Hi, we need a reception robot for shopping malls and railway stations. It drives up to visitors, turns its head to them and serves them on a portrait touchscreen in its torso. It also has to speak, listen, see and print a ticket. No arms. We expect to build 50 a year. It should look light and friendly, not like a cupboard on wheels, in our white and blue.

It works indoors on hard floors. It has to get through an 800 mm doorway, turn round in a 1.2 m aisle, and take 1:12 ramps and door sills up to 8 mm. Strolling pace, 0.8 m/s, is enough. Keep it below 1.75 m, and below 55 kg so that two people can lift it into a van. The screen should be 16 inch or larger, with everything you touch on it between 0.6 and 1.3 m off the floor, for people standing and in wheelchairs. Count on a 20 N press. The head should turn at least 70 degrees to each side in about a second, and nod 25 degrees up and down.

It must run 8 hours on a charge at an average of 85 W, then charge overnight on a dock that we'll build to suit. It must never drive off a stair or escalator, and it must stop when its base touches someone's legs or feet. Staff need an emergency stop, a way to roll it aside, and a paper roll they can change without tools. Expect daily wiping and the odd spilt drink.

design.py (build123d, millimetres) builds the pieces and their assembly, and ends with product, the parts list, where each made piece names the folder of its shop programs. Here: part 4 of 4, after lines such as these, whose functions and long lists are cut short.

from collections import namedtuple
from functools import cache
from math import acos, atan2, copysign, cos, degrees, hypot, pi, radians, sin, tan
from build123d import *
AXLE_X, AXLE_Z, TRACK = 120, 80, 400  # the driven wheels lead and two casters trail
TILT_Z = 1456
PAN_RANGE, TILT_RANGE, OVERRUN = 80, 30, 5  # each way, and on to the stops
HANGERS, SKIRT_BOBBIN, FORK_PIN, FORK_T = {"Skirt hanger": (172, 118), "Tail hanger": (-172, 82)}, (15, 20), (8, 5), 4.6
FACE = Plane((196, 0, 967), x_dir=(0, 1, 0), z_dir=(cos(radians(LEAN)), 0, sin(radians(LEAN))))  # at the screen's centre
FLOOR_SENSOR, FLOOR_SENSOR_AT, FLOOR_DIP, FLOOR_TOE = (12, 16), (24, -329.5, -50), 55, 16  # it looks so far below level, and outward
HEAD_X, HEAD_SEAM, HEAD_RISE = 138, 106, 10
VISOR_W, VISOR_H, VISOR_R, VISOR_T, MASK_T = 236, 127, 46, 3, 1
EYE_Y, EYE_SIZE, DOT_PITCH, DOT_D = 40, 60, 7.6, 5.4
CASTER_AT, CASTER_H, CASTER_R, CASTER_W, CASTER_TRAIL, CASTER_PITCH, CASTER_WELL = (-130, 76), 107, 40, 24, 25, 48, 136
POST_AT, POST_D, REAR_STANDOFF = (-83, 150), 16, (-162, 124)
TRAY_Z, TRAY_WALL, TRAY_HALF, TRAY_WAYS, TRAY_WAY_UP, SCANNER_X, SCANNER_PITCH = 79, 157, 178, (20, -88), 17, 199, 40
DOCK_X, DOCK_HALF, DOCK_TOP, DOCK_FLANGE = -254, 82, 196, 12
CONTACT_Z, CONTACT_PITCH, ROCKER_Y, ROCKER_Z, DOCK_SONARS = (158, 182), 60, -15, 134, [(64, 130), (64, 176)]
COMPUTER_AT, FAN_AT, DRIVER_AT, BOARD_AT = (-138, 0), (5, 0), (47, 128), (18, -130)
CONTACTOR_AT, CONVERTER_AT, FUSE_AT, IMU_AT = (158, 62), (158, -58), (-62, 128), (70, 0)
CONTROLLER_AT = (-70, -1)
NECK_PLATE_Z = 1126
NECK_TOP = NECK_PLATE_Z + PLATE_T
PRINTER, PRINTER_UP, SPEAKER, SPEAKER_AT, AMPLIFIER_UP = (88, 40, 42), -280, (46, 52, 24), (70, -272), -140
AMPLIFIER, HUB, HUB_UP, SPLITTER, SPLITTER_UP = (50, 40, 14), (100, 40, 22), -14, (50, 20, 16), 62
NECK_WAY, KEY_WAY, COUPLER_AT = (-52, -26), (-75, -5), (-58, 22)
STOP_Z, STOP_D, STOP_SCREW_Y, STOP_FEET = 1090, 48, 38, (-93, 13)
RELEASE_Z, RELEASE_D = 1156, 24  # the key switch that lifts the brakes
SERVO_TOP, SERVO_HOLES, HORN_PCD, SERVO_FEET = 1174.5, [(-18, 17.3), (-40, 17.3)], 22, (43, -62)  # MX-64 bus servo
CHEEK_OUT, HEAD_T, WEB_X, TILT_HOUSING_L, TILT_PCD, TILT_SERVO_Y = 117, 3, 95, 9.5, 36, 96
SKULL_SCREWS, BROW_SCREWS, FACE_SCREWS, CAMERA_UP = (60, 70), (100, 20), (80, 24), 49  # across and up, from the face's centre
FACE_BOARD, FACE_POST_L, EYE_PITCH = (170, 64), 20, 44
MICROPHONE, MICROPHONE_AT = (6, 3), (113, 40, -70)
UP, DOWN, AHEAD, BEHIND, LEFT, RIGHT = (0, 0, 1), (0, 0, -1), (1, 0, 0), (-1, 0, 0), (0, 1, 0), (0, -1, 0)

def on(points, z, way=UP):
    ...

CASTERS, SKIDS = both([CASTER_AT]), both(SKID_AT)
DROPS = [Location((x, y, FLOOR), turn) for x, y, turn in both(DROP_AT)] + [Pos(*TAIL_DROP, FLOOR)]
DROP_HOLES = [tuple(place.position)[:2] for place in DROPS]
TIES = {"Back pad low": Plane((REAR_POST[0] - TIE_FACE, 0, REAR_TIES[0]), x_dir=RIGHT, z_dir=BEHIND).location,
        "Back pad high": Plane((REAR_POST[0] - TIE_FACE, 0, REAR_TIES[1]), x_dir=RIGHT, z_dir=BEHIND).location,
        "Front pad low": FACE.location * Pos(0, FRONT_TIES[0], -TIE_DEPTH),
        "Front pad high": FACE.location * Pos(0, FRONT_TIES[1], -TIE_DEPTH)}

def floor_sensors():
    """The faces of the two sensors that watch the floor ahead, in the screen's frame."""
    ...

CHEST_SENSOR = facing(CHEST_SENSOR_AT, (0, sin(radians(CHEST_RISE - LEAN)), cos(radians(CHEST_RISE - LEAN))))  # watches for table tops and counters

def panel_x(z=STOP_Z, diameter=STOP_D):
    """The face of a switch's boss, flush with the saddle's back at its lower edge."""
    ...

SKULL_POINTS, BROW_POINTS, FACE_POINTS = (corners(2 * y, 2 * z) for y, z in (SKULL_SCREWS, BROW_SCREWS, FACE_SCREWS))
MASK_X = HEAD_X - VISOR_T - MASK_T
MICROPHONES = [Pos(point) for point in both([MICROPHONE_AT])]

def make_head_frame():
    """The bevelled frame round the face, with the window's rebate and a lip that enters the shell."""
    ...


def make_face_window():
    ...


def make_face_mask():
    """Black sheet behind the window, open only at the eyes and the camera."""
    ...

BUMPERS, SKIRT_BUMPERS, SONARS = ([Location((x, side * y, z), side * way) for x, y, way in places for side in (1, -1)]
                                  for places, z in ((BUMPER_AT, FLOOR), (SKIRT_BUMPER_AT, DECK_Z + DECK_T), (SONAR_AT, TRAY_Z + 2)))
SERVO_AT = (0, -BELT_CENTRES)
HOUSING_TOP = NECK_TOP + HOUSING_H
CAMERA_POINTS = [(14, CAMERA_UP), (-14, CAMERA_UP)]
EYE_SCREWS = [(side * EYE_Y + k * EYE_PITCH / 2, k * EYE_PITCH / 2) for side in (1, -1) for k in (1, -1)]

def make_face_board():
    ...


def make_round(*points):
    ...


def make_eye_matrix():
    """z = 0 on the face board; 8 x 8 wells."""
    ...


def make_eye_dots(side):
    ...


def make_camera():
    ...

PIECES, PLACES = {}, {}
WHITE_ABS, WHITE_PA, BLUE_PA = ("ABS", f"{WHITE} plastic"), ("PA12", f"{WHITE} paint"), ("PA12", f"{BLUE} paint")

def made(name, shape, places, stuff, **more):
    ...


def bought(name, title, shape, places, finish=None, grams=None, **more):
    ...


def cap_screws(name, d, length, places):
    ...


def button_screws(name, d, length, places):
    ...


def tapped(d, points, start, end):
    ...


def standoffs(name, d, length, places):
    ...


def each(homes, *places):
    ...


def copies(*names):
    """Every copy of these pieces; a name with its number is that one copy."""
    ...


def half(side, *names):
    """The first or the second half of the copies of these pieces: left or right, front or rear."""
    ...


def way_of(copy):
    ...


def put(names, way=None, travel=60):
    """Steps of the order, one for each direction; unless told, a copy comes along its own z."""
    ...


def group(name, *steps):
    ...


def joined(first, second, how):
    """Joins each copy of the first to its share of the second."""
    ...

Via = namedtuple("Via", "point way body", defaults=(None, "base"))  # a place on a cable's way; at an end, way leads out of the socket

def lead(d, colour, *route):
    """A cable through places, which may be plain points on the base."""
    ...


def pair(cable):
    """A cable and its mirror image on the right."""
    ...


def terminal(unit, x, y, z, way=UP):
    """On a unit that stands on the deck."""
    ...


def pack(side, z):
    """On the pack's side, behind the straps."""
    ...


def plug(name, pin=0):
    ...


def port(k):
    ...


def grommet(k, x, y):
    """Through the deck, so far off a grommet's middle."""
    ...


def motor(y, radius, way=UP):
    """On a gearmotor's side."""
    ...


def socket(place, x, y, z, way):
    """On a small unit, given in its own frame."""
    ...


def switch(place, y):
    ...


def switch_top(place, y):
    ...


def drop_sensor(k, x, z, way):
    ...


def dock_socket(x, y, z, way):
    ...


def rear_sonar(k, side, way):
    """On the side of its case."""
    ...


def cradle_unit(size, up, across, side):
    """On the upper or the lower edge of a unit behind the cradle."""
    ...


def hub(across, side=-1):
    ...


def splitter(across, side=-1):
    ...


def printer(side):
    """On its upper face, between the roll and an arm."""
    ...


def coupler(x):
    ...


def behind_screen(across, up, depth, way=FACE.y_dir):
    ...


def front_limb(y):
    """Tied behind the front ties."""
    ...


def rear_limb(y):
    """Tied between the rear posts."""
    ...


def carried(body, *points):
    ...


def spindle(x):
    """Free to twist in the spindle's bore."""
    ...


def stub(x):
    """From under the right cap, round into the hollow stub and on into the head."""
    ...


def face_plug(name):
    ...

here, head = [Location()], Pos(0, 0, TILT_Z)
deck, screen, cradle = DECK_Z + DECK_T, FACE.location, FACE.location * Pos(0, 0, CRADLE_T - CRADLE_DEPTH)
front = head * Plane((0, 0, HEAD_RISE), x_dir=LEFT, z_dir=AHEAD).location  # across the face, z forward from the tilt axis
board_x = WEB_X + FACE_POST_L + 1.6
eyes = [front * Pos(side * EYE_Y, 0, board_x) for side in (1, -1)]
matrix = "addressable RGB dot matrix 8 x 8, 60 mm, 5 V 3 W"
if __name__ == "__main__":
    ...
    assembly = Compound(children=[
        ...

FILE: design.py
        *cap_screws("Head shell screw", 3, 10, each([front], *on(SKULL_POINTS, WEB_X))),  # Head shell screw
        *standoffs("Face post", 3, FACE_POST_L, each([front], *on(FACE_POINTS, WEB_X))),  # Face post
        *made("Face board", make_face_board(), [front * Location((0, 0, board_x), (0, 180, 0))], ("FR4", "black plastic")),  # Face board
        *button_screws("Face board screw", 3, 6, each([front], *on(FACE_POINTS, board_x))),  # Face board screw
        *bought("Eye matrix", matrix, make_eye_matrix(), eyes, "black plastic", 32, threads=tapped(3, [(k * EYE_PITCH / 2, k * EYE_PITCH / 2) for k in (1, -1)], 0, 7)),  # Eye matrix
        *bought("Left eye dots", matrix, make_eye_dots("left"), eyes[:1], "white plastic", 1),  # Left eye dots
        *bought("Right eye dots", matrix, make_eye_dots("right"), eyes[1:], "white plastic", 2),  # Right eye dots
        *button_screws("Eye screw", 3, 6, each([front], *on(EYE_SCREWS, board_x - 1.6, DOWN))),  # Eye screw
        *standoffs("Camera post", 3, 15, each([front], *on(CAMERA_POINTS, WEB_X))),  # Camera post
        *bought("Camera", "USB camera module with two microphone inputs, 5 V", make_camera(), [front * Pos(0, CAMERA_UP, WEB_X + 15)], "black plastic", 14),  # Camera
        *button_screws("Camera screw", 3, 6, each([front], *on(CAMERA_POINTS, WEB_X + 16.6))),  # Camera screw
        *made("Head frame", make_head_frame(), [head], WHITE_PA),  # Head frame
        *cap_screws("Head frame screw", 3, 8, each([front], *on(BROW_POINTS, WEB_X + 4))),  # Head frame screw
        *bought("Microphone", "electret microphone capsule 6 mm", make_round((0, 0), (MICROPHONE[0], 0), MICROPHONE, (0, MICROPHONE[1])), each([head], *MICROPHONES), "aluminium", 0.3),  # Microphone
        *made("Face mask", make_face_mask(), [front * Pos(0, 0, MASK_X)], ("ABS", "black plastic")),  # Face mask
        *made("Face window", make_face_window(), [front * Pos(0, 0, MASK_X + MASK_T)], ("acrylic", "clear")),  # Face window
    ])

    sides, normal = ((0, "left", LEFT), (1, "right", RIGHT)), list(FACE.z_dir)

    def drive_steps(k, name, out):
        """A drive module, built on the bench."""
        inward, bearings = [-c for c in out], [half(k, f"Wheel bearing {part}") for part in ("inner", "outer")]
        return group(f"{name} drive", put(half(k, "Bearing block")), put(half(k, "Block dowel")),
                     group(f"{name} axle", put(half(k, "Axle")), put([b[0] for b in bearings]), put(half(k, "Axle spacer")), put([b[1] for b in bearings])),
                     put(f"@{name} axle", out), put(half(k, "Bearing cap")), put(half(k, "Bearing cap screw")), put(half(k, "Gearmotor", "Gearmotor shaft"), inward),
                     put(half(k, "Gearmotor screw")), put(half(k, "Wheel spacer")), put(half(k, "Wheel key")),
                     put(half(k, "Wheel centre", "Tyre")), put(half(k, "Wheel washer")), put(half(k, "Wheel screw"))) + put(f"@{name} drive", UP)

    def saddle_steps(k, name, out):
        """A half of the saddle with all that is bonded to it."""
        inward, blocks = [-c for c in out], [[f"{piece}-{k + n}" for piece in ("Saddle block", "Saddle insert")] for n in (1, 3)]
        return group(f"{name} saddle", put(f"Saddle {name}"), put(f"Edging front {name}", inward), put(f"Edging rear {name}", inward),
                     *[put(b, inward) + put(i) for b, i in blocks]) + put(f"@{name} saddle", out)

    def arm_steps(k, name, out):
        slant = [0, out[1] * 0.83, -0.56]
        return (group(f"{name} outer arm", put(half(k, "Arm outer")), put(half(k, "Arm insert"))) + put(f"@{name} outer arm", slant)
                + group(f"{name} inner arm", put(half(k, "Arm inner")), put(half(k, "Boss insert")), put(half(k, "Felt washer"), [-c for c in out]))
                + put(f"@{name} inner arm", [-c for c in slant]) + put(half(k, "Arm screw")))

    def pad_steps(k, pad):
        return group(pad, put(pad), put(copies("Pad insert")[2 * k:2 * k + 2])) + put(f"@{pad}", way_of(f"{pad}-1"))

    def lap_steps(k, name, out):
        return group(f"{name} lap", put(f"Tail lap {name}"), put(half(k, "Tail insert"))) + put(f"@{name} lap", [0, -0.6 * out[1], -0.8])

    def strap_steps(k):
        return group(f"strap {k + 1}", put(half(k, "Battery strap")), put(half(k, "Strap lining"), DOWN)) + put(f"@strap {k + 1}", UP, 100)

    def caster_steps(k):
        return put([f"Caster {part}-{k + 1}" for part in ("plate", "fork", "wheel")], DOWN) + put(copies("Caster screw")[4 * k:4 * k + 4])

    def through_face(copy, *moves):
        """Brought in through the open face."""
        return [{"put": [copy], "path": [list(move) for move in moves]}]

    order = sum([
        put("Chassis plate"), *[drive_steps(*side) for side in sides], put("Block screw"),
        put("Skid", DOWN), put("Skid screw"), put("Drop sensor"), put("Drop sensor screw"),
        put(half(0, "Bumper switch")), put(half(0, "Bumper switch screw")), put("Band mount", DOWN), put("Bridge pillar"), put("Pillar screw"),
        group("casters", put("Caster bridge"), *[caster_steps(k) for k in (0, 1)]), put("@casters", UP, 120), put("Bridge screw"),
        put("Deck post", UP, 100), put("Deck post screw"), put(["Front standoff", "Rear standoff"]),
        put("Lower band", DOWN, 100), put("Band washer"), put("Band screw"),
        group("scanner", put("Scanner tray"), put("Tray grommet"), put("Scanner"), put("Scanner screw"), put("Front sonar"), put("Front sonar screw")),
        put("Sill"), put("Tray spacer"), put("@scanner", UP, 200), put("Tray screw"),
        group("tray", put("Battery tray"), put("Tray nut"), put("Battery pad")), put("@tray", UP, 120), *[strap_steps(k) for k in (0, 1)], put("Strap screw"),
        group("deck", put("Deck"), put("Grommet"), put("Waist post"), put("Waist post screw"), put("Computer"), put("Computer screw"), put("Fan"), put("Fan guard"), put("Fan screw"),
              put(["Motor driver", "Contactor", "Converter", "Fuse holder", "Inertial unit"]), put("Unit screw"), put("Small unit screw"), put("Board post"), put("Power board"), put("Board screw"),
              put(half(1, "Bumper switch")), put(half(1, "Bumper switch screw")), put("Skirt mount", UP), put("Fork pin"), put("Fork washer"), put("Fork screw")),
        put("@deck", UP), put("Deck screw"),
        group("waist", put("Waist plate"), put("Gutter", DOWN), put("Gutter screw"), put("Drain pipe", DOWN)), put("@waist", UP, 380),
        group("frame", put("Foot plate"), put("Rear post"), put("Lower strut", UP), put("Upper strut", UP), put("Rear tie"), put("Front tie"), put("Neck plate"), put("Neck grommet"),
              put("Neck coupler"), put("Neck coupler screw")),
        put("@frame", UP), put("Frame bolt"), *[pad_steps(k, pad) for k, pad in enumerate(TIES)], put("Pad washer"), put("Pad screw"),
        group("left torso", put("Torso left"), put("Opening liner", RIGHT)), put("@left torso", LEFT), put("Torso right", RIGHT), put("Torso screw"), put("Cradle post"),
        group("stop", put("Stop mount"), put("Stop mount insert"), put("Stop button"), put("Stop button nut"), put("Release switch"), put("Release switch nut")), put("@stop", BEHIND), put("Stop mount screw"),
        group("screen", put("Screen cradle"), put("Touchscreen"), put("Touchscreen screw"), put(["Ticket printer", "Speaker", "Amplifier", "USB hub", "Splitter"]),
              put(["Audio screw", "Amplifier screw"])),
        put("@screen", normal), put("Cradle screw"),
        group("pan", put("Pan housing"), put(half(0, "Pan bearing inner", "Pan bearing outer")), put(["Pan spacer", "Pan outer spacer"]), put(half(1, "Pan bearing inner", "Pan bearing outer")),
              put("Bearing retainer"), put("Retainer screw"), put("Pulley spacer"), put("Pan pulley"), put("Pan spindle"), put("Pan locknut"), put("Pulley set screw-1")),
        put("@pan", UP), put("Pan housing screw"),
        group("pan servo", put("Servo bracket"), put("Pulley post", DOWN), put(["Servo-1", "Servo horn-1"], DOWN), put("Pan servo screw"), put("Pulley shaft"), put("Pulley shaft screw"),
              put("Servo pulley"), put("Pulley set screw-2")),
        put("@pan servo", RIGHT), [{"put": ["Pan belt-1"], "in_place": "wound"}],  # the endless belt is laid over the pulleys
        group("pulley bridge", put("Pulley bridge"), put(["Pulley bearing inner", "Pulley bearing outer"])), put("@pulley bridge", UP), put("Pulley bridge screw"),
        put("Servo bracket screw"), put("Neck post"),
        *[saddle_steps(*side) for side in sides], put("Saddle screw"),
        group("chin", put("Chin"), *[put(copy, [-c for c in way_of(copy)], 20) for copy in copies("Floor sensor", "Chest sensor")]), put("@chin", [-c for c in FACE.y_dir], 100), put("Chin screw"),
        group("bezel", put("Bezel"), put("Bezel magnet", [-c for c in normal])), put("@bezel", normal), put("Neck seat"), put("Neck ring"), put("Neck screw"),
        # The head's two leads are laid in the right arm before its covers close, and the hollow stub is slid over their plugs.
        group("yoke", put("Yoke core"), put("Pan stop pin"), *[arm_steps(*side) for side in sides]), put("@yoke", UP), put("Yoke screw"), put("Collar"), put("Collar screw"),
        group("head",
              group("head works", put("Head chassis"), put("Tilt housing"), put("Tilt housing screw"), *[put(half(k, "Tilt bearing inner", "Tilt bearing outer")) for k in (0, 1)],
                    group("tilt servo", put(["Servo-2", "Servo horn-2"]), put("Tilt coupling"), put("Coupling screw"), put("Tilt stop pin")),
                    put("Servo spacer", RIGHT), put("@tilt servo", RIGHT), put("Tilt servo screw"), put(["Face post", "Camera post"])),
              put("@head works", AHEAD), group("shell", put("Head shell"), put("Head insert")), put("@shell", BEHIND), put("Head shell screw")),
        # The head is hung with its face open, so that coupling, clips and sockets are in sight and in reach.
        put("@head", UP), put(["Drive stub", "Hollow stub"]), put("Stub screw"),
        through_face("Stub clip-1", (0, 0, 34), (0, -80, 0), (0, 0, -34), (200, 0, 0)), through_face("Stub clip-2", (0, 0, 20), (0, 80, 0), (200, 0, 0)), put("Pivot cap"),
        group("eyes", put("Face board"), put(["Eye matrix-1", "Left eye dots"]), put(["Eye matrix-2", "Right eye dots"]), put("Eye screw")),
        put("@eyes", AHEAD), put("Face board screw"), put("Camera"), put("Camera screw"),
        group("face", put("Head frame"), *[through_face(copy, (0, 0, 20), (-40, 0, 0)) for copy in copies("Microphone")]),
        put("@face", AHEAD), put("Head frame screw"), put("Face mask"), put("Face window"),
        # The base stays open until all its leads are plugged. Battery and covers come off again in the reverse order.
        put("Battery", BEHIND, 320), put("Battery stop"), put("Battery stop screw"),
        group("skirt", put("Skirt"), put("Skirt hanger", BEHIND, 300), *[lap_steps(*side) for side in sides]), put("@skirt", AHEAD, 420),
        group("dock", put("Dock panel"), put("Charging strip"), put("Strip screw"), put("Main switch"), put("Sonar"), put("Sonar nut"),
              put("Dock insert"), put("Dock socket"), put("Dock socket screw")),
        group("tail", put("Tail cover"), put("Tail hanger", AHEAD, 150), put("@dock", AHEAD, 180)), put("@tail", BEHIND, 200), put("Tail screw"),
    ], [])

    turning = ("Axle", "Wheel bearing inner", "Axle spacer", "Wheel spacer", "Gearmotor shaft", "Wheel key", "Wheel centre", "Tyre", "Wheel washer", "Wheel screw")
    welds = (joined("Rear post", "Foot plate", "weld") + joined("Lower strut", "Foot plate", "weld") + joined("Upper strut", "Lower strut", "weld")  # TIG
             + joined("Rear post", "Neck plate", "weld") + joined("Upper strut", "Neck plate", "weld")
             + [[tie, tube, "weld"] for ties, tubes in (("Rear tie", "Rear post"), ("Front tie", "Upper strut")) for tie in copies(ties) for tube in copies(tubes)])

    cables = [
        lead(5, "red", pack(1, 62), (-160, 113, 178), (-125, 111, 188), grommet(0, 3, 5), (-107, 108, 251), (-82, 117, 334), terminal(FUSE_AT, -8, 0, 22)),  # pack to fuse
        lead(5, "black", pack(1, 40), (-160, 113, 157), (-116, 104, 172), grommet(0, 4, -4), (-92, 103, 262), (-55, 106, 297), (10, 106, 299),
             terminal(DRIVER_AT, -13, -31, 26)),  # pack to driver
        lead(2.5, "green", terminal(DRIVER_AT, -50, 20, 12, BEHIND), (-40, 149, 245), (-68, 150, 254), terminal(POST_AT, 2, 0, 6)),  # the chassis' bond to ground
        lead(5, "red", terminal(FUSE_AT, 8, 0, 22), (-34, 126, 296), (42, 118, 309), (130, 81, 322), (160, 65, 304), terminal(CONTACTOR_AT, 8, 0, 52)),  # fuse to contactor
        lead(5, "red", terminal(CONTACTOR_AT, -8, 12, 52), (136, 83, 308), (87, 100, 304), (55, 98, 282), terminal(DRIVER_AT, -1, -31, 26)),  # contactor to driver
        lead(4, "red", terminal(FUSE_AT, 0, 0, 22), (-54, 110, 304), (-34, 21, 327), (-35, -79, 296), plug("pack", -2)),  # fuse to the power board
        lead(4, "black", pack(-1, 30), (-163, -110, 146), (-115, -102, 160), grommet(1, 5, 4), (-94, -109, 271), (-64, -105, 301), (-36, -97, 288),
             plug("pack", 2)),  # pack to the power board
        lead(6, "grey", motor(57, 28.5), (119, 38, 155), grommet(2, 0, 7), (107, 17, 276), (70, 39, 309), (24, 66, 313), (7, 89, 288), terminal(DRIVER_AT, -44, -31, 26)),  # left motor
        lead(6, "grey", motor(-57, 28.5), (103, -28, 155), grommet(2, -7, 2), (99, 11, 268), (68, 34, 296), (32, 65, 303), (15, 90, 284), terminal(DRIVER_AT, -34, -31, 26)),  # right motor
        lead(3.5, "black", motor(8, 19), (123, 8, 152), grommet(2, 6, 6), (113, 18, 278), (76, 45, 317), (38, 72, 316), (23, 93, 283), terminal(DRIVER_AT, -26, -31, 26)),  # left encoder
        lead(3.5, "black", motor(-8, 19), (133, -4, 150), grommet(2, 8, 0), (119, 14, 284), (79, 45, 323), (44, 75, 320), (27, 94, 280), terminal(DRIVER_AT, -20, -31, 26)),  # right encoder
        lead(3, "blue", plug("brakes"), (4, -149, 280), (80, -95, 288), (108, -23, 264), grommet(2, -7, -5), (116, -15, 146), motor(-23, 25)),  # right brake
        lead(3, "blue", motor(-23, 25, BEHIND), (76, 0, 80), motor(23, 25, BEHIND)),  # left brake
        lead(4, "blue", plug("contactor"), (-15, -160, 291), (98, -83, 297), (104, 22, 270), (117, 45, 252), terminal(CONTACTOR_AT, -20, -12, 19, BEHIND)),  # contactor: coil and mirror contact
        lead(4, "white", plug("driver"), (74, -145, 302), (100, -60, 330), (100, 50, 335), (84, 96, 300), terminal(DRIVER_AT, 22, -31, 26)),  # driver: logic supply, enable and precharge
        lead(7, "red", plug("dock"), (-25, -101, 290), (-80, -114, 288), grommet(1, -4, -2), (-125, -113, 178), (-160, -111, 164), (-200, -96, 189), (-223, -40, 204), (-216, 68, 222),
             (-199, 75, 143), (-197, 43, 137), dock_socket(14, 0, 0, AHEAD)),  # dock panel, with its service loop
        *[lead(2.5, "red", dock_socket(7, -7, z, RIGHT), Via((DOCK_X + 15, ROCKER_Y + 3.9, ROCKER_Z + z), LEFT)) for z in (1.4, -1.4)],  # to the main switch and back
        lead(2.5, "red", dock_socket(11, 3, 9, UP), (-228, 22, 168), (-235, 28, 179), Via((DOCK_X + 7, CONTACT_PITCH / 2, CONTACT_Z[1]), AHEAD)),  # charging, plus
        lead(2.5, "black", dock_socket(11, -3, 9, UP), (-231, -4, 158), (-234, -24, 158), Via((DOCK_X + 7, -CONTACT_PITCH / 2, CONTACT_Z[0]), AHEAD)),  # charging, minus
        lead(4, "red", plug("converter"), (50, -102, 277), (88, -92, 273), (105, -75, 252), terminal(CONVERTER_AT, -35, -12, 16, BEHIND)),  # 24 V to the converter
        lead(4, "black", terminal(CONVERTER_AT, -35, 13, 16, BEHIND), (86, -45, 256), (0, -47, 266), (-46, -40, 252), port(0)),  # 19 V to the computer
        lead(1.5, "red", plug("fan", -1), (45, -151, 277), (25, -86, 273), (20, -60, 247), terminal(FAN_AT, 14, -40, 13, RIGHT)),  # fan, plus
        lead(1.5, "black", plug("fan", 1), (47, -151, 277), (27, -86, 273), (22, -60, 247), terminal(FAN_AT, 16, -40, 13, RIGHT)),  # fan, minus
        lead(3.5, "grey", terminal(BOARD_AT, CONTROLLER_AT[0] - 22, CONTROLLER_AT[1], 18, BEHIND), (-100, -120, 272), (-41, -75, 285), (-37, -53, 269), (-54, -38, 262), port(4)),  # controller
        lead(3.5, "grey", terminal(DRIVER_AT, 11, -31, 26), (46, 80, 283), (-25, 45, 272), (-51, 38, 264), port(7)),  # driver
        lead(3, "grey", terminal(IMU_AT, 0, 0, 10), (59, 5, 268), (-22, 28, 265), (-49, 32, 251), port(3)),  # inertial unit
        lead(3.5, "grey", port(2), (-48, 12, 254), (-22, 10, 268), (82, -3, 282), (114, -4, 256), grommet(2, 3, -4), (130, 3, 165), (137, 17, 112),
             Via((TRAY_WALL + 1, TRAY_WAYS[0], TRAY_Z + TRAY_WAY_UP), AHEAD), Via((SCANNER_X - 32.3, TRAY_WAYS[0], TRAY_Z + TRAY_WAY_UP), BEHIND)),  # scanner
        lead(3, "yellow", plug("front sensors"), (96, -150, 278), (114, -68, 292), (116, -19, 263), grommet(2, -2, -7), (126, -34, 176), (137, -84, 116),
             Via((TRAY_WALL + 1, TRAY_WAYS[1], TRAY_Z + TRAY_WAY_UP), AHEAD), (186, -104, 94), socket(SONARS[3], -7, 0, 10, BEHIND)),  # front sensors
        *pair(lead(3, "yellow", socket(SONARS[2], 0, -9, 5, RIGHT), socket(SONARS[0], 0, 9, 5, LEFT))),
        lead(3, "yellow", socket(SONARS[0], 0, -9, 4, RIGHT), (242, 0, 85), socket(SONARS[1], 0, 9, 4, LEFT)),
        *pair(lead(3, "yellow", socket(SONARS[2], 0, 9, 12, LEFT), (207, 148, 94), Via((*DROP_HOLES[0], TRAY_Z + 1), DOWN), drop_sensor(0, 0, 12, UP))),
        lead(3, "yellow", plug("rear sensors"), (-10, -158, 275), (-64, -137, 279), (-96, -119, 255), grommet(1, 3, -8), (-106, -142, 175), (-101, -186, 122),
             drop_sensor(5, 0, 12, UP)),  # rear sensors
        *pair(lead(3, "yellow", drop_sensor(4, 7, 10, AHEAD), (-70, 205, 50), (-30, 228, 48), (60, 248, 47), (125, 263, 50), drop_sensor(2, 7, 8, AHEAD))),
        lead(3, "yellow", drop_sensor(5, 7, 6, AHEAD), (-60, -165, 48), (-30, -125, 47), (-45, -29, 47), (-90, -5, 47), (-160, -4, 49), socket(DROPS[6], 7, -2, 6, AHEAD)),
        lead(3, "yellow", socket(DROPS[6], 7, 2, 6, AHEAD), (-160, 3, 47), (-90, 5, 52), (-48, 30, 47), (-42, 110, 47), (-30, 135, 47), (-60, 165, 48), drop_sensor(4, 7, 6, AHEAD)),
        lead(3, "yellow", dock_socket(7, 7, -3, LEFT), rear_sonar(0, 1, RIGHT)),  # rear sonars
        *pair(lead(3, "yellow", rear_sonar(0, 1, UP), rear_sonar(1, 1, DOWN))),
        lead(3, "yellow", rear_sonar(1, 1, RIGHT), (-240, 0, 174), rear_sonar(1, -1, LEFT)),
        lead(3, "orange", plug("bumpers"), (-57, -155, 267), (-98, -131, 253), switch(SKIRT_BUMPERS[3], 4)),  # bumpers, in series
        lead(3, "orange", switch(SKIRT_BUMPERS[3], -4), (-106, -140, 235), (-83, -166, 233), (21, -180, 233), (142, -170, 234), switch(SKIRT_BUMPERS[1], -4)),
        lead(3, "orange", switch(SKIRT_BUMPERS[1], 4), (156, -130, 235), (169, -103, 235), (202, -77, 236), (210, 0, 234), (198, 78, 233), (171, 102, 235), (159, 128, 235),
             switch(SKIRT_BUMPERS[0], -4)),
        lead(3, "orange", switch(SKIRT_BUMPERS[0], 4), (144, 165, 233), (20, 176, 233), (-81, 159, 237), (-105, 142, 237), switch(SKIRT_BUMPERS[2], -4)),

        lead(3, "orange", switch(SKIRT_BUMPERS[2], 4), (-115, 120, 251), (-112, 115, 249), grommet(0, -6, 0), (-120, 135, 175), (-136, 180, 120), (-146, 156, 78), switch_top(BUMPERS[2], 4)),
        *pair(lead(3, "orange", switch_top(BUMPERS[2], -4), (-130, 166, 70), (-96, 172, 62), (-40, 165, 54), (40, 118, 47), (120, 100, 46), (180, 116, 49), switch(BUMPERS[0], 4))),
        lead(3, "orange", switch(BUMPERS[0], -4), (192, 104, 52), (188, 70, 47), (190, 0, 46), (188, -70, 47), (192, -104, 52), switch(BUMPERS[1], 4)),
        lead(5, "red", plug("stop"), (26, -152, 292), (-6, -100, 332), (-22, -49, 363), (-26, -15, 400), (-60, 1, 520), *rear_limb(0), (-91, 0, 1040),
             Via((-94, 0, STOP_Z - 10), DOWN)),  # stop button
        lead(3, "blue", Via((panel_x() + 42, -2, STOP_Z), AHEAD), (-73, -4, 1103), Via((*KEY_WAY, NECK_TOP - 3), UP), (-77, -2, 1151),
             Via((panel_x(RELEASE_Z, RELEASE_D) + 30, 0, RELEASE_Z), AHEAD)),  # on to the brake release
        lead(5, "red", plug("screen"), (56, -90, 289), (30, -32, 361), (29, -12, 410), (90, -9, 540), (133, -10, 640), *front_limb(-10), (35, -13, 1039),
             (66, -16, 1068), (100, -17, 1040), splitter(-16, 1)),  # 12 V to the splitter
        lead(3, "red", splitter(16, 1), (100, 18, 1040), (101, 20, 1058), behind_screen(20, 120, 51, -FACE.z_dir)),  # 12 V to the screen
        lead(3, "red", splitter(0), hub(0, 1)),  # 12 V to the hub
        lead(3, "red", splitter(-10), (110, -12, 960), (124, -14, 905), (162, -14, 858), cradle_unit(AMPLIFIER, AMPLIFIER_UP, -14, 1)),  # 12 V to the amplifier
        lead(3, "red", splitter(-20), (110, -22, 960), (124, -24, 905), (165, -22, 800), (205, -22, 765), (228, -34, 744), printer(-1)),  # 12 V to the printer
        lead(6, "black", port(5), (-43, -10, 275), (-8, -3, 340), (22, 0, 410), (86, 0, 540), (132, 0, 640), *front_limb(0), (34, 0, 1039), (59, 0, 1065),
             behind_screen(0, 130, 51, -FACE.z_dir)),  # video
        lead(4, "grey", port(6), (-40, 12, 283), (-10, 12, 340), (22, 11, 410), (88, 10, 540), (133, 10, 640), *front_limb(10), (35, 13, 1039), (62, 22, 1066), (92, 32, 1035),
             hub(32, 1)),  # USB to the hub
        lead(3, "grey", hub(42, 1), (102, 42, 1015), (97, 38, 1050), behind_screen(36, 120, 51, -FACE.z_dir)),  # touch
        lead(3, "grey", hub(6), cradle_unit(AMPLIFIER, AMPLIFIER_UP, 6, 1)),  # amplifier
        lead(3, "grey", hub(18), (148, 16, 860), (168, 10, 800), (205, 20, 765), (228, 34, 744), printer(1)),  # printer
        lead(2.5, "grey", hub(-4), (146, -4, 860), (168, -3, 795), (200, -2, 722), (212, 0, 660), (217, 0, 632),
             socket(screen * CHEST_SENSOR, 0, 0, -FLOOR_SENSOR[1], DOWN)),  # chest sensor
        *pair(lead(2.5, "grey", hub(42), (160, 42, 850), (182, 24, 775), (203, 12, 722), (219, 17, 674), socket(screen * floor_sensors()[0], 0, 0, -FLOOR_SENSOR[1], DOWN))),  # floor sensors
        *pair(lead(2, "white", behind_screen(18, AMPLIFIER_UP - 20, 62, -FACE.y_dir), (203, 32, 767), (218, 54, 749),
             behind_screen(SPEAKER_AT[0], SPEAKER_AT[1] + 26, 40))),  # speakers, plus
        *pair(lead(2, "black", behind_screen(14, AMPLIFIER_UP - 20, 62, -FACE.y_dir), (203, 28, 767), (219, 51, 749),
             behind_screen(SPEAKER_AT[0] - 4, SPEAKER_AT[1] + 26, 40))),  # speakers, minus
        lead(3.5, "red", plug("head"), (82, -98, 289), (31, -80, 336), (-9, -45, 376), (-23, -26, 402), (-61, -9, 520), *rear_limb(-8), (-61, -22, 1070),
             Via((NECK_WAY[0] - 4, NECK_WAY[1], NECK_PLATE_Z - 2), UP), (-48, -26, 1156), Via((-42, -45, 1168), LEFT)),  # 12 V and bus to the pan servo
        lead(3.5, "red", Via((-42, -45, 1156), LEFT), (-45, -29, 1149), Via((NECK_WAY[0] + 4, NECK_WAY[1] + 2, NECK_TOP), DOWN), (-39, -20, 1095), (-9, -4, 1096),
             *spindle(-2),
             *carried("yoke", (-5, -14, 1252), (-10, -47, 1250), (-12, -84, 1255), (-10, -124, 1282), (-7, -149, 1322), (-2, -156, 1367), (-1, -163, 1393)), *stub(-2),
             *carried("head", (12, -71, 1459), (60, -46, 1466)), face_plug("lead")),  # on through the neck to the face board
        lead(3, "grey", port(1), (-50, -15, 255), (-28, -18, 321), (-31, 3, 402), (-62, 8, 520), *rear_limb(8), (-70, 17, 1050), coupler(-7)),  # camera, up to the neck
        lead(3, "grey", coupler(7), (-45, 20, 1086), (-21, 11, 1073), (0, 2, 1095), *spindle(2),
             *carried("yoke", (6, -15, 1253), (11, -48, 1250), (12, -84, 1255), (10, -124, 1281), (7, -148, 1320), (2, -155, 1368), (1, -159, 1397)), *stub(2),
             *carried("head", (16, -70, 1463), (79, -9, 1478), (101, -1, 1491)), Via((111, 0, TILT_Z + HEAD_RISE + CAMERA_UP - 13), (-0.6, 0, -0.8), "head")),  # camera, on through the neck
        lead(3.5, "red", face_plug("servo"), *carried("head", (60, 57, 1462)), Via((13, 70, TILT_Z), AHEAD, "head")),  # tilt servo
        *pair(lead(2, "white", face_plug("left eye"), *carried("head", (87, 40, 1433), (109, 40, 1407), (126, 40, 1424)),
             Via((128, EYE_Y, TILT_Z + HEAD_RISE - EYE_SIZE / 2), DOWN, "head"))),  # eyes
        *[wire for colour, x in (("red", 0.6), ("black", -0.6)) for wire in pair(lead(
            1, colour, Via((MICROPHONE_AT[0] + x, MICROPHONE_AT[1], TILT_Z + MICROPHONE_AT[2] + MICROPHONE[1]), UP, "head"),
            *carried("head", (111 + x, 37, 1412), (106 + x, 34, 1466), (109 + x, 36, 1508)), Via((WEB_X + 16 + x, 18, TILT_Z + HEAD_RISE + CAMERA_UP + 6), LEFT, "head")))],  # microphones
    ]

    product = {
        "name": "Heasy reception kiosk robot",
        "yearly": 50,
        "pieces": PIECES,
        "bodies": {
            "base": ["Chassis plate-1"],
            "left wheel": half(0, *turning),
            "right wheel": half(1, *turning),
            **{f"{name} {body}": [f"Caster {part}-{k + 1}"] for k, name in enumerate(("left", "right")) for body, part in (("fork", "fork"), ("roller", "wheel"))},
            "pan servo": copies("Servo horn-1", "Pulley shaft", "Pulley shaft screw", "Servo pulley", "Pulley set screw-2", "Pulley bearing inner"),
            "yoke": copies("Pan spindle", "Pan bearing inner", "Pan spacer", "Pulley spacer", "Pan locknut", "Pan pulley", "Pulley set screw-1", "Yoke core", "Yoke screw", "Pan stop pin",
                           "Arm outer", "Arm inner", "Boss insert", "Arm insert", "Arm screw", "Collar", "Collar screw", "Drive stub", "Hollow stub", "Stub screw", "Pivot cap", "Felt washer",
                           "Stub clip", "Tilt bearing inner", "Tilt coupling", "Coupling screw", "Tilt stop pin", "Servo horn-2"),
            "head": copies("Head chassis", "Tilt housing", "Tilt housing screw", "Tilt bearing outer", "Servo-2", "Servo spacer", "Tilt servo screw", "Head shell", "Head insert",
                           "Head shell screw", "Face post", "Face board", "Face board screw", "Eye matrix", "Left eye dots", "Right eye dots", "Eye screw", "Camera post", "Camera",
                           "Camera screw", "Head frame", "Head frame screw", "Microphone", "Face mask", "Face window"),
        },
        # Set screws, locknut, and the screws of wheels, motors, casters, horns and stubs are fitted with medium threadlocker.
        "joins": welds + joined("Block dowel", "Bearing block", "press") + joined("Wheel bearing inner", "Axle", "press") + joined("Wheel key", "Axle", "press")
        + joined("Tray nut", "Battery tray", "press") + joined("Main switch", "Dock panel", "snap") + joined("Dock insert", "Dock panel", "press") + joined("Sill", "Lower band", "glue")
        + joined("Pad insert", list(TIES), "press") + joined("Opening liner", "Torso left", "glue") + joined("Stop mount insert", "Stop mount", "press")
        + joined("Saddle insert", "Saddle block", "press") + joined("Saddle block", ["Saddle left", "Saddle right"] * 2, "glue")
        + [[f"Edging {end} {name}-1", f"Saddle {name}-1", "glue"] for end in ("front", "rear") for _, name, _ in sides]
        + joined("Bezel magnet", "Bezel", "glue") + joined("Bezel magnet", "Touchscreen", "magnet") + joined("Battery pad", "Battery tray", "glue") + joined("Strap lining", "Battery strap", "glue")
        + joined(["Tail lap left", "Tail lap right"], "Skirt", "glue") + joined("Tail insert", ["Tail lap left", "Tail lap right"], "press")
        + joined(list(HANGERS), ["Skirt", "Tail cover"], "glue") + joined("Fork pin", list(HANGERS), "snap") + joined("Dock panel", "Tail cover", "glue")
        + joined("Drain pipe", "Gutter", "glue") + joined(["Floor sensor", "Chest sensor"], "Chin", "glue") + joined("Microphone", "Head frame", "glue") + joined("Stub clip", ["Drive stub", "Hollow stub"], "snap")
        + joined("Pulley post", "Servo bracket", "press") + joined("Pulley bearing outer", "Pulley bridge", "press")
        + joined("Pan stop pin", "Yoke core", "press") + joined("Boss insert", "Arm inner", "press") + joined("Arm insert", "Arm outer", "press") + joined("Felt washer", "Arm inner", "glue")
        + joined("Pivot cap", "Arm outer", "snap") + joined("Tilt bearing outer", "Tilt housing", "press")
        + joined("Tilt stop pin", "Tilt coupling", "press") + joined("Head insert", "Head shell", "press") + joined("Face mask", "Head frame", "glue") + joined("Face window", "Face mask", "glue"),
        "joints": [
            {"name": "left wheel", "type": "hinge", "on": "base", "moves": "left wheel", "at": [AXLE_X, TRACK / 2, AXLE_Z], "axis": LEFT},
            {"name": "right wheel", "type": "hinge", "on": "base", "moves": "right wheel", "at": [AXLE_X, -TRACK / 2, AXLE_Z], "axis": LEFT},
            *[joint for (_, name, _), (x, y) in zip(sides, CASTERS) for joint in (
                {"name": f"{name} swivel", "type": "hinge", "on": "base", "moves": f"{name} fork", "at": [x, y, CASTER_H - 8], "axis": UP},
                {"name": f"{name} roller", "type": "hinge", "on": f"{name} fork", "moves": f"{name} roller", "at": [x - CASTER_TRAIL, y, CASTER_R], "axis": LEFT})],
            {"name": "pan", "type": "hinge", "on": "base", "moves": "yoke", "at": [0, 0, HOUSING_TOP], "axis": UP, "range": [-PAN_RANGE, PAN_RANGE]},
            {"name": "pan servo", "type": "hinge", "on": "base", "moves": "pan servo", "at": [*SERVO_AT, SERVO_TOP], "axis": UP},
            {"name": "tilt", "type": "hinge", "on": "yoke", "moves": "head", "at": [0, 0, TILT_Z], "axis": LEFT, "range": [-TILT_RANGE, TILT_RANGE]},
        ],
        "couples": [{"follows": "pan servo", "drive": "pan", "between": ["Servo pulley-1", "Pan pulley-1"], "belt": "Pan belt-1"}],
        # The wheels: 0.19 N m x 25 x 0.8 = 3.8 N m. The tilt servo holds a fifth of its 6 N m stall torque. The servos' current is limited
        # to 0.9 A (pan, through the 2:1 belt) and 1.4 A (tilt), which belt and 3 A rail bear, and which a hand can stall.
        # Speed: 1 m/s only on level floor that the floor sensors have swept, 570 ahead of the wheels, while the fields of scanner and chest sensor are clear;
        # 0.5 m/s on a ramp, which the inertial unit tells; 0.25 m/s after a start or a turn, when the drop sensors lead the wheels by 50 to 83; 0.2 m/s in reverse.
        # Within 500 of anything it creeps at 0.1 m/s, and halts 150 short of it: the screen's foot leads the bumpers, which answer only to what is lower than the skirt's top.
        # The wheels lead and carry two thirds of the weight, more when they brake. The brakes hold 75 to 94 N, twice the pull of a 1:12 ramp and too little to lift the casters.
        # With 0.1 s to react it stops in 410 from 1 m/s, and in 230 from 0.5 m/s down that ramp. The controller keeps to 0.5 m/s2 in starting and 1.5 in stopping.
        "drives": [
            {"joint": "left wheel", "by": ["Gearmotor-1", "Gearmotor shaft-1"], "rated": 3, "peak": 8, "speed": 720, "brake": True},
            {"joint": "right wheel", "by": ["Gearmotor-2", "Gearmotor shaft-2"], "rated": 3, "peak": 8, "speed": 720, "brake": True},
            {"joint": "pan", "by": ["Servo-1", "Servo horn-1"], "rated": 1, "peak": 2.5, "speed": 90},
            {"joint": "tilt", "by": ["Servo-2", "Servo horn-2"], "rated": 1.2, "peak": 2, "speed": 60},
        ],
        "rolls": {"along": AHEAD, "wheels": [["left wheel", "Tyre-1"], ["right wheel", "Tyre-2"], ["left roller", "Caster wheel-1"], ["right roller", "Caster wheel-2"]]},
        # Rails
        #   25.2 V, 30 A: pack, blade fuse, contactor, motor driver (2 x 20 A; each motor takes 3 A, 8 A at its peak). Red and black, 4 mm2.
        #     The power board fills the driver's capacitors through 50 ohms (0.6 A) before the contactor shuts.
        #   24 V switched, 7.5 A: blade fuse, power board, its own blade fuse, main switch. Feeds the converters, the fan, the contactor's coil, the brakes and the driver's logic.
        #   19 V, 5 A: converter to computer.
        #   12 V, 5 A: power board to the splitter, and on to screen (1.5 A), printer (1 A), amplifier (1 A) and USB hub (0.4 A).
        #   12 V, 3 A, behind the stop button: power board to pan servo, face board and tilt servo, with their RS-485 bus in the same lead.
        #   5 V, 1 A: power board to its controller, the sonars and the drop sensors.  5 V, 2 A: face board to the eyes.
        #   Charging, 29.4 V 4 A: the strips, through a 5 A fuse and two diodes on the power board, to the pack; off the dock a bleeder holds them low.  The chassis is bonded to ground at the driver, green.
        # Loads and inputs
        #   Wheel motors: motor driver, grey.  Their encoders: motor driver, black.  Their brakes: power board, blue.  Fan: power board, red and black.
        #   Driver's logic supply, enable and precharge: power board, white.  Contactor's coil and mirror contact: power board, blue.
        #   Servos, with their encoders: the controller's bus, red.  Sonars and drop sensors: the controller's two I2C chains, yellow.
        #   Scanner, inertial unit, camera, driver, controller and hub: the computer's USB ports, grey.  Microphones: camera, red and black.
        #   Touch, printer, amplifier, both floor sensors and the chest sensor: six of the hub's seven ports, grey.
        #   Stop button, red: one channel feeds the contactor's coil; the other the brakes, the servos and, through the eight bumper switches, orange, the driver's enable.
        #   Either channel takes the torque off, and the controller restarts only if the mirror contact shows that the contactor has opened.
        #   A pressed bumper drops enable and brakes, and the driver stays awake; the controller can bridge it for two seconds to back away.
        #   Release switch, blue: behind main switch and stop button. While its key is held over it lifts the brakes and drops enable and contactor; the controller reads it.
        # No two sockets on the power board take the same plug. The dock panel's one lead has a loop that lets the tail cover come 200 back, where it is unplugged.
        "cables": cables,
        "order": order,
        "show": [{"move": {"roll": 450}, "seconds": 1.5}, {"move": {"pan": 60, "tilt": -15}, "seconds": 1}, {"move": {"pan": -50, "tilt": -20}, "seconds": 1.4},
                 {"move": {"tilt": 22}, "seconds": 0.8}, {"move": {"pan": 0, "tilt": 0}, "seconds": 0.8}, {"move": {"roll": 0}, "seconds": 1.5}],
        "spec": {"grams": 45000, "size": [None, None, 1550], "volts": 25.2, "watts": 85, "run_hours": 8,
                 "loads": [{"on": "Touchscreen-1", "newtons": 20, "way": [-c for c in normal]}]},
    }
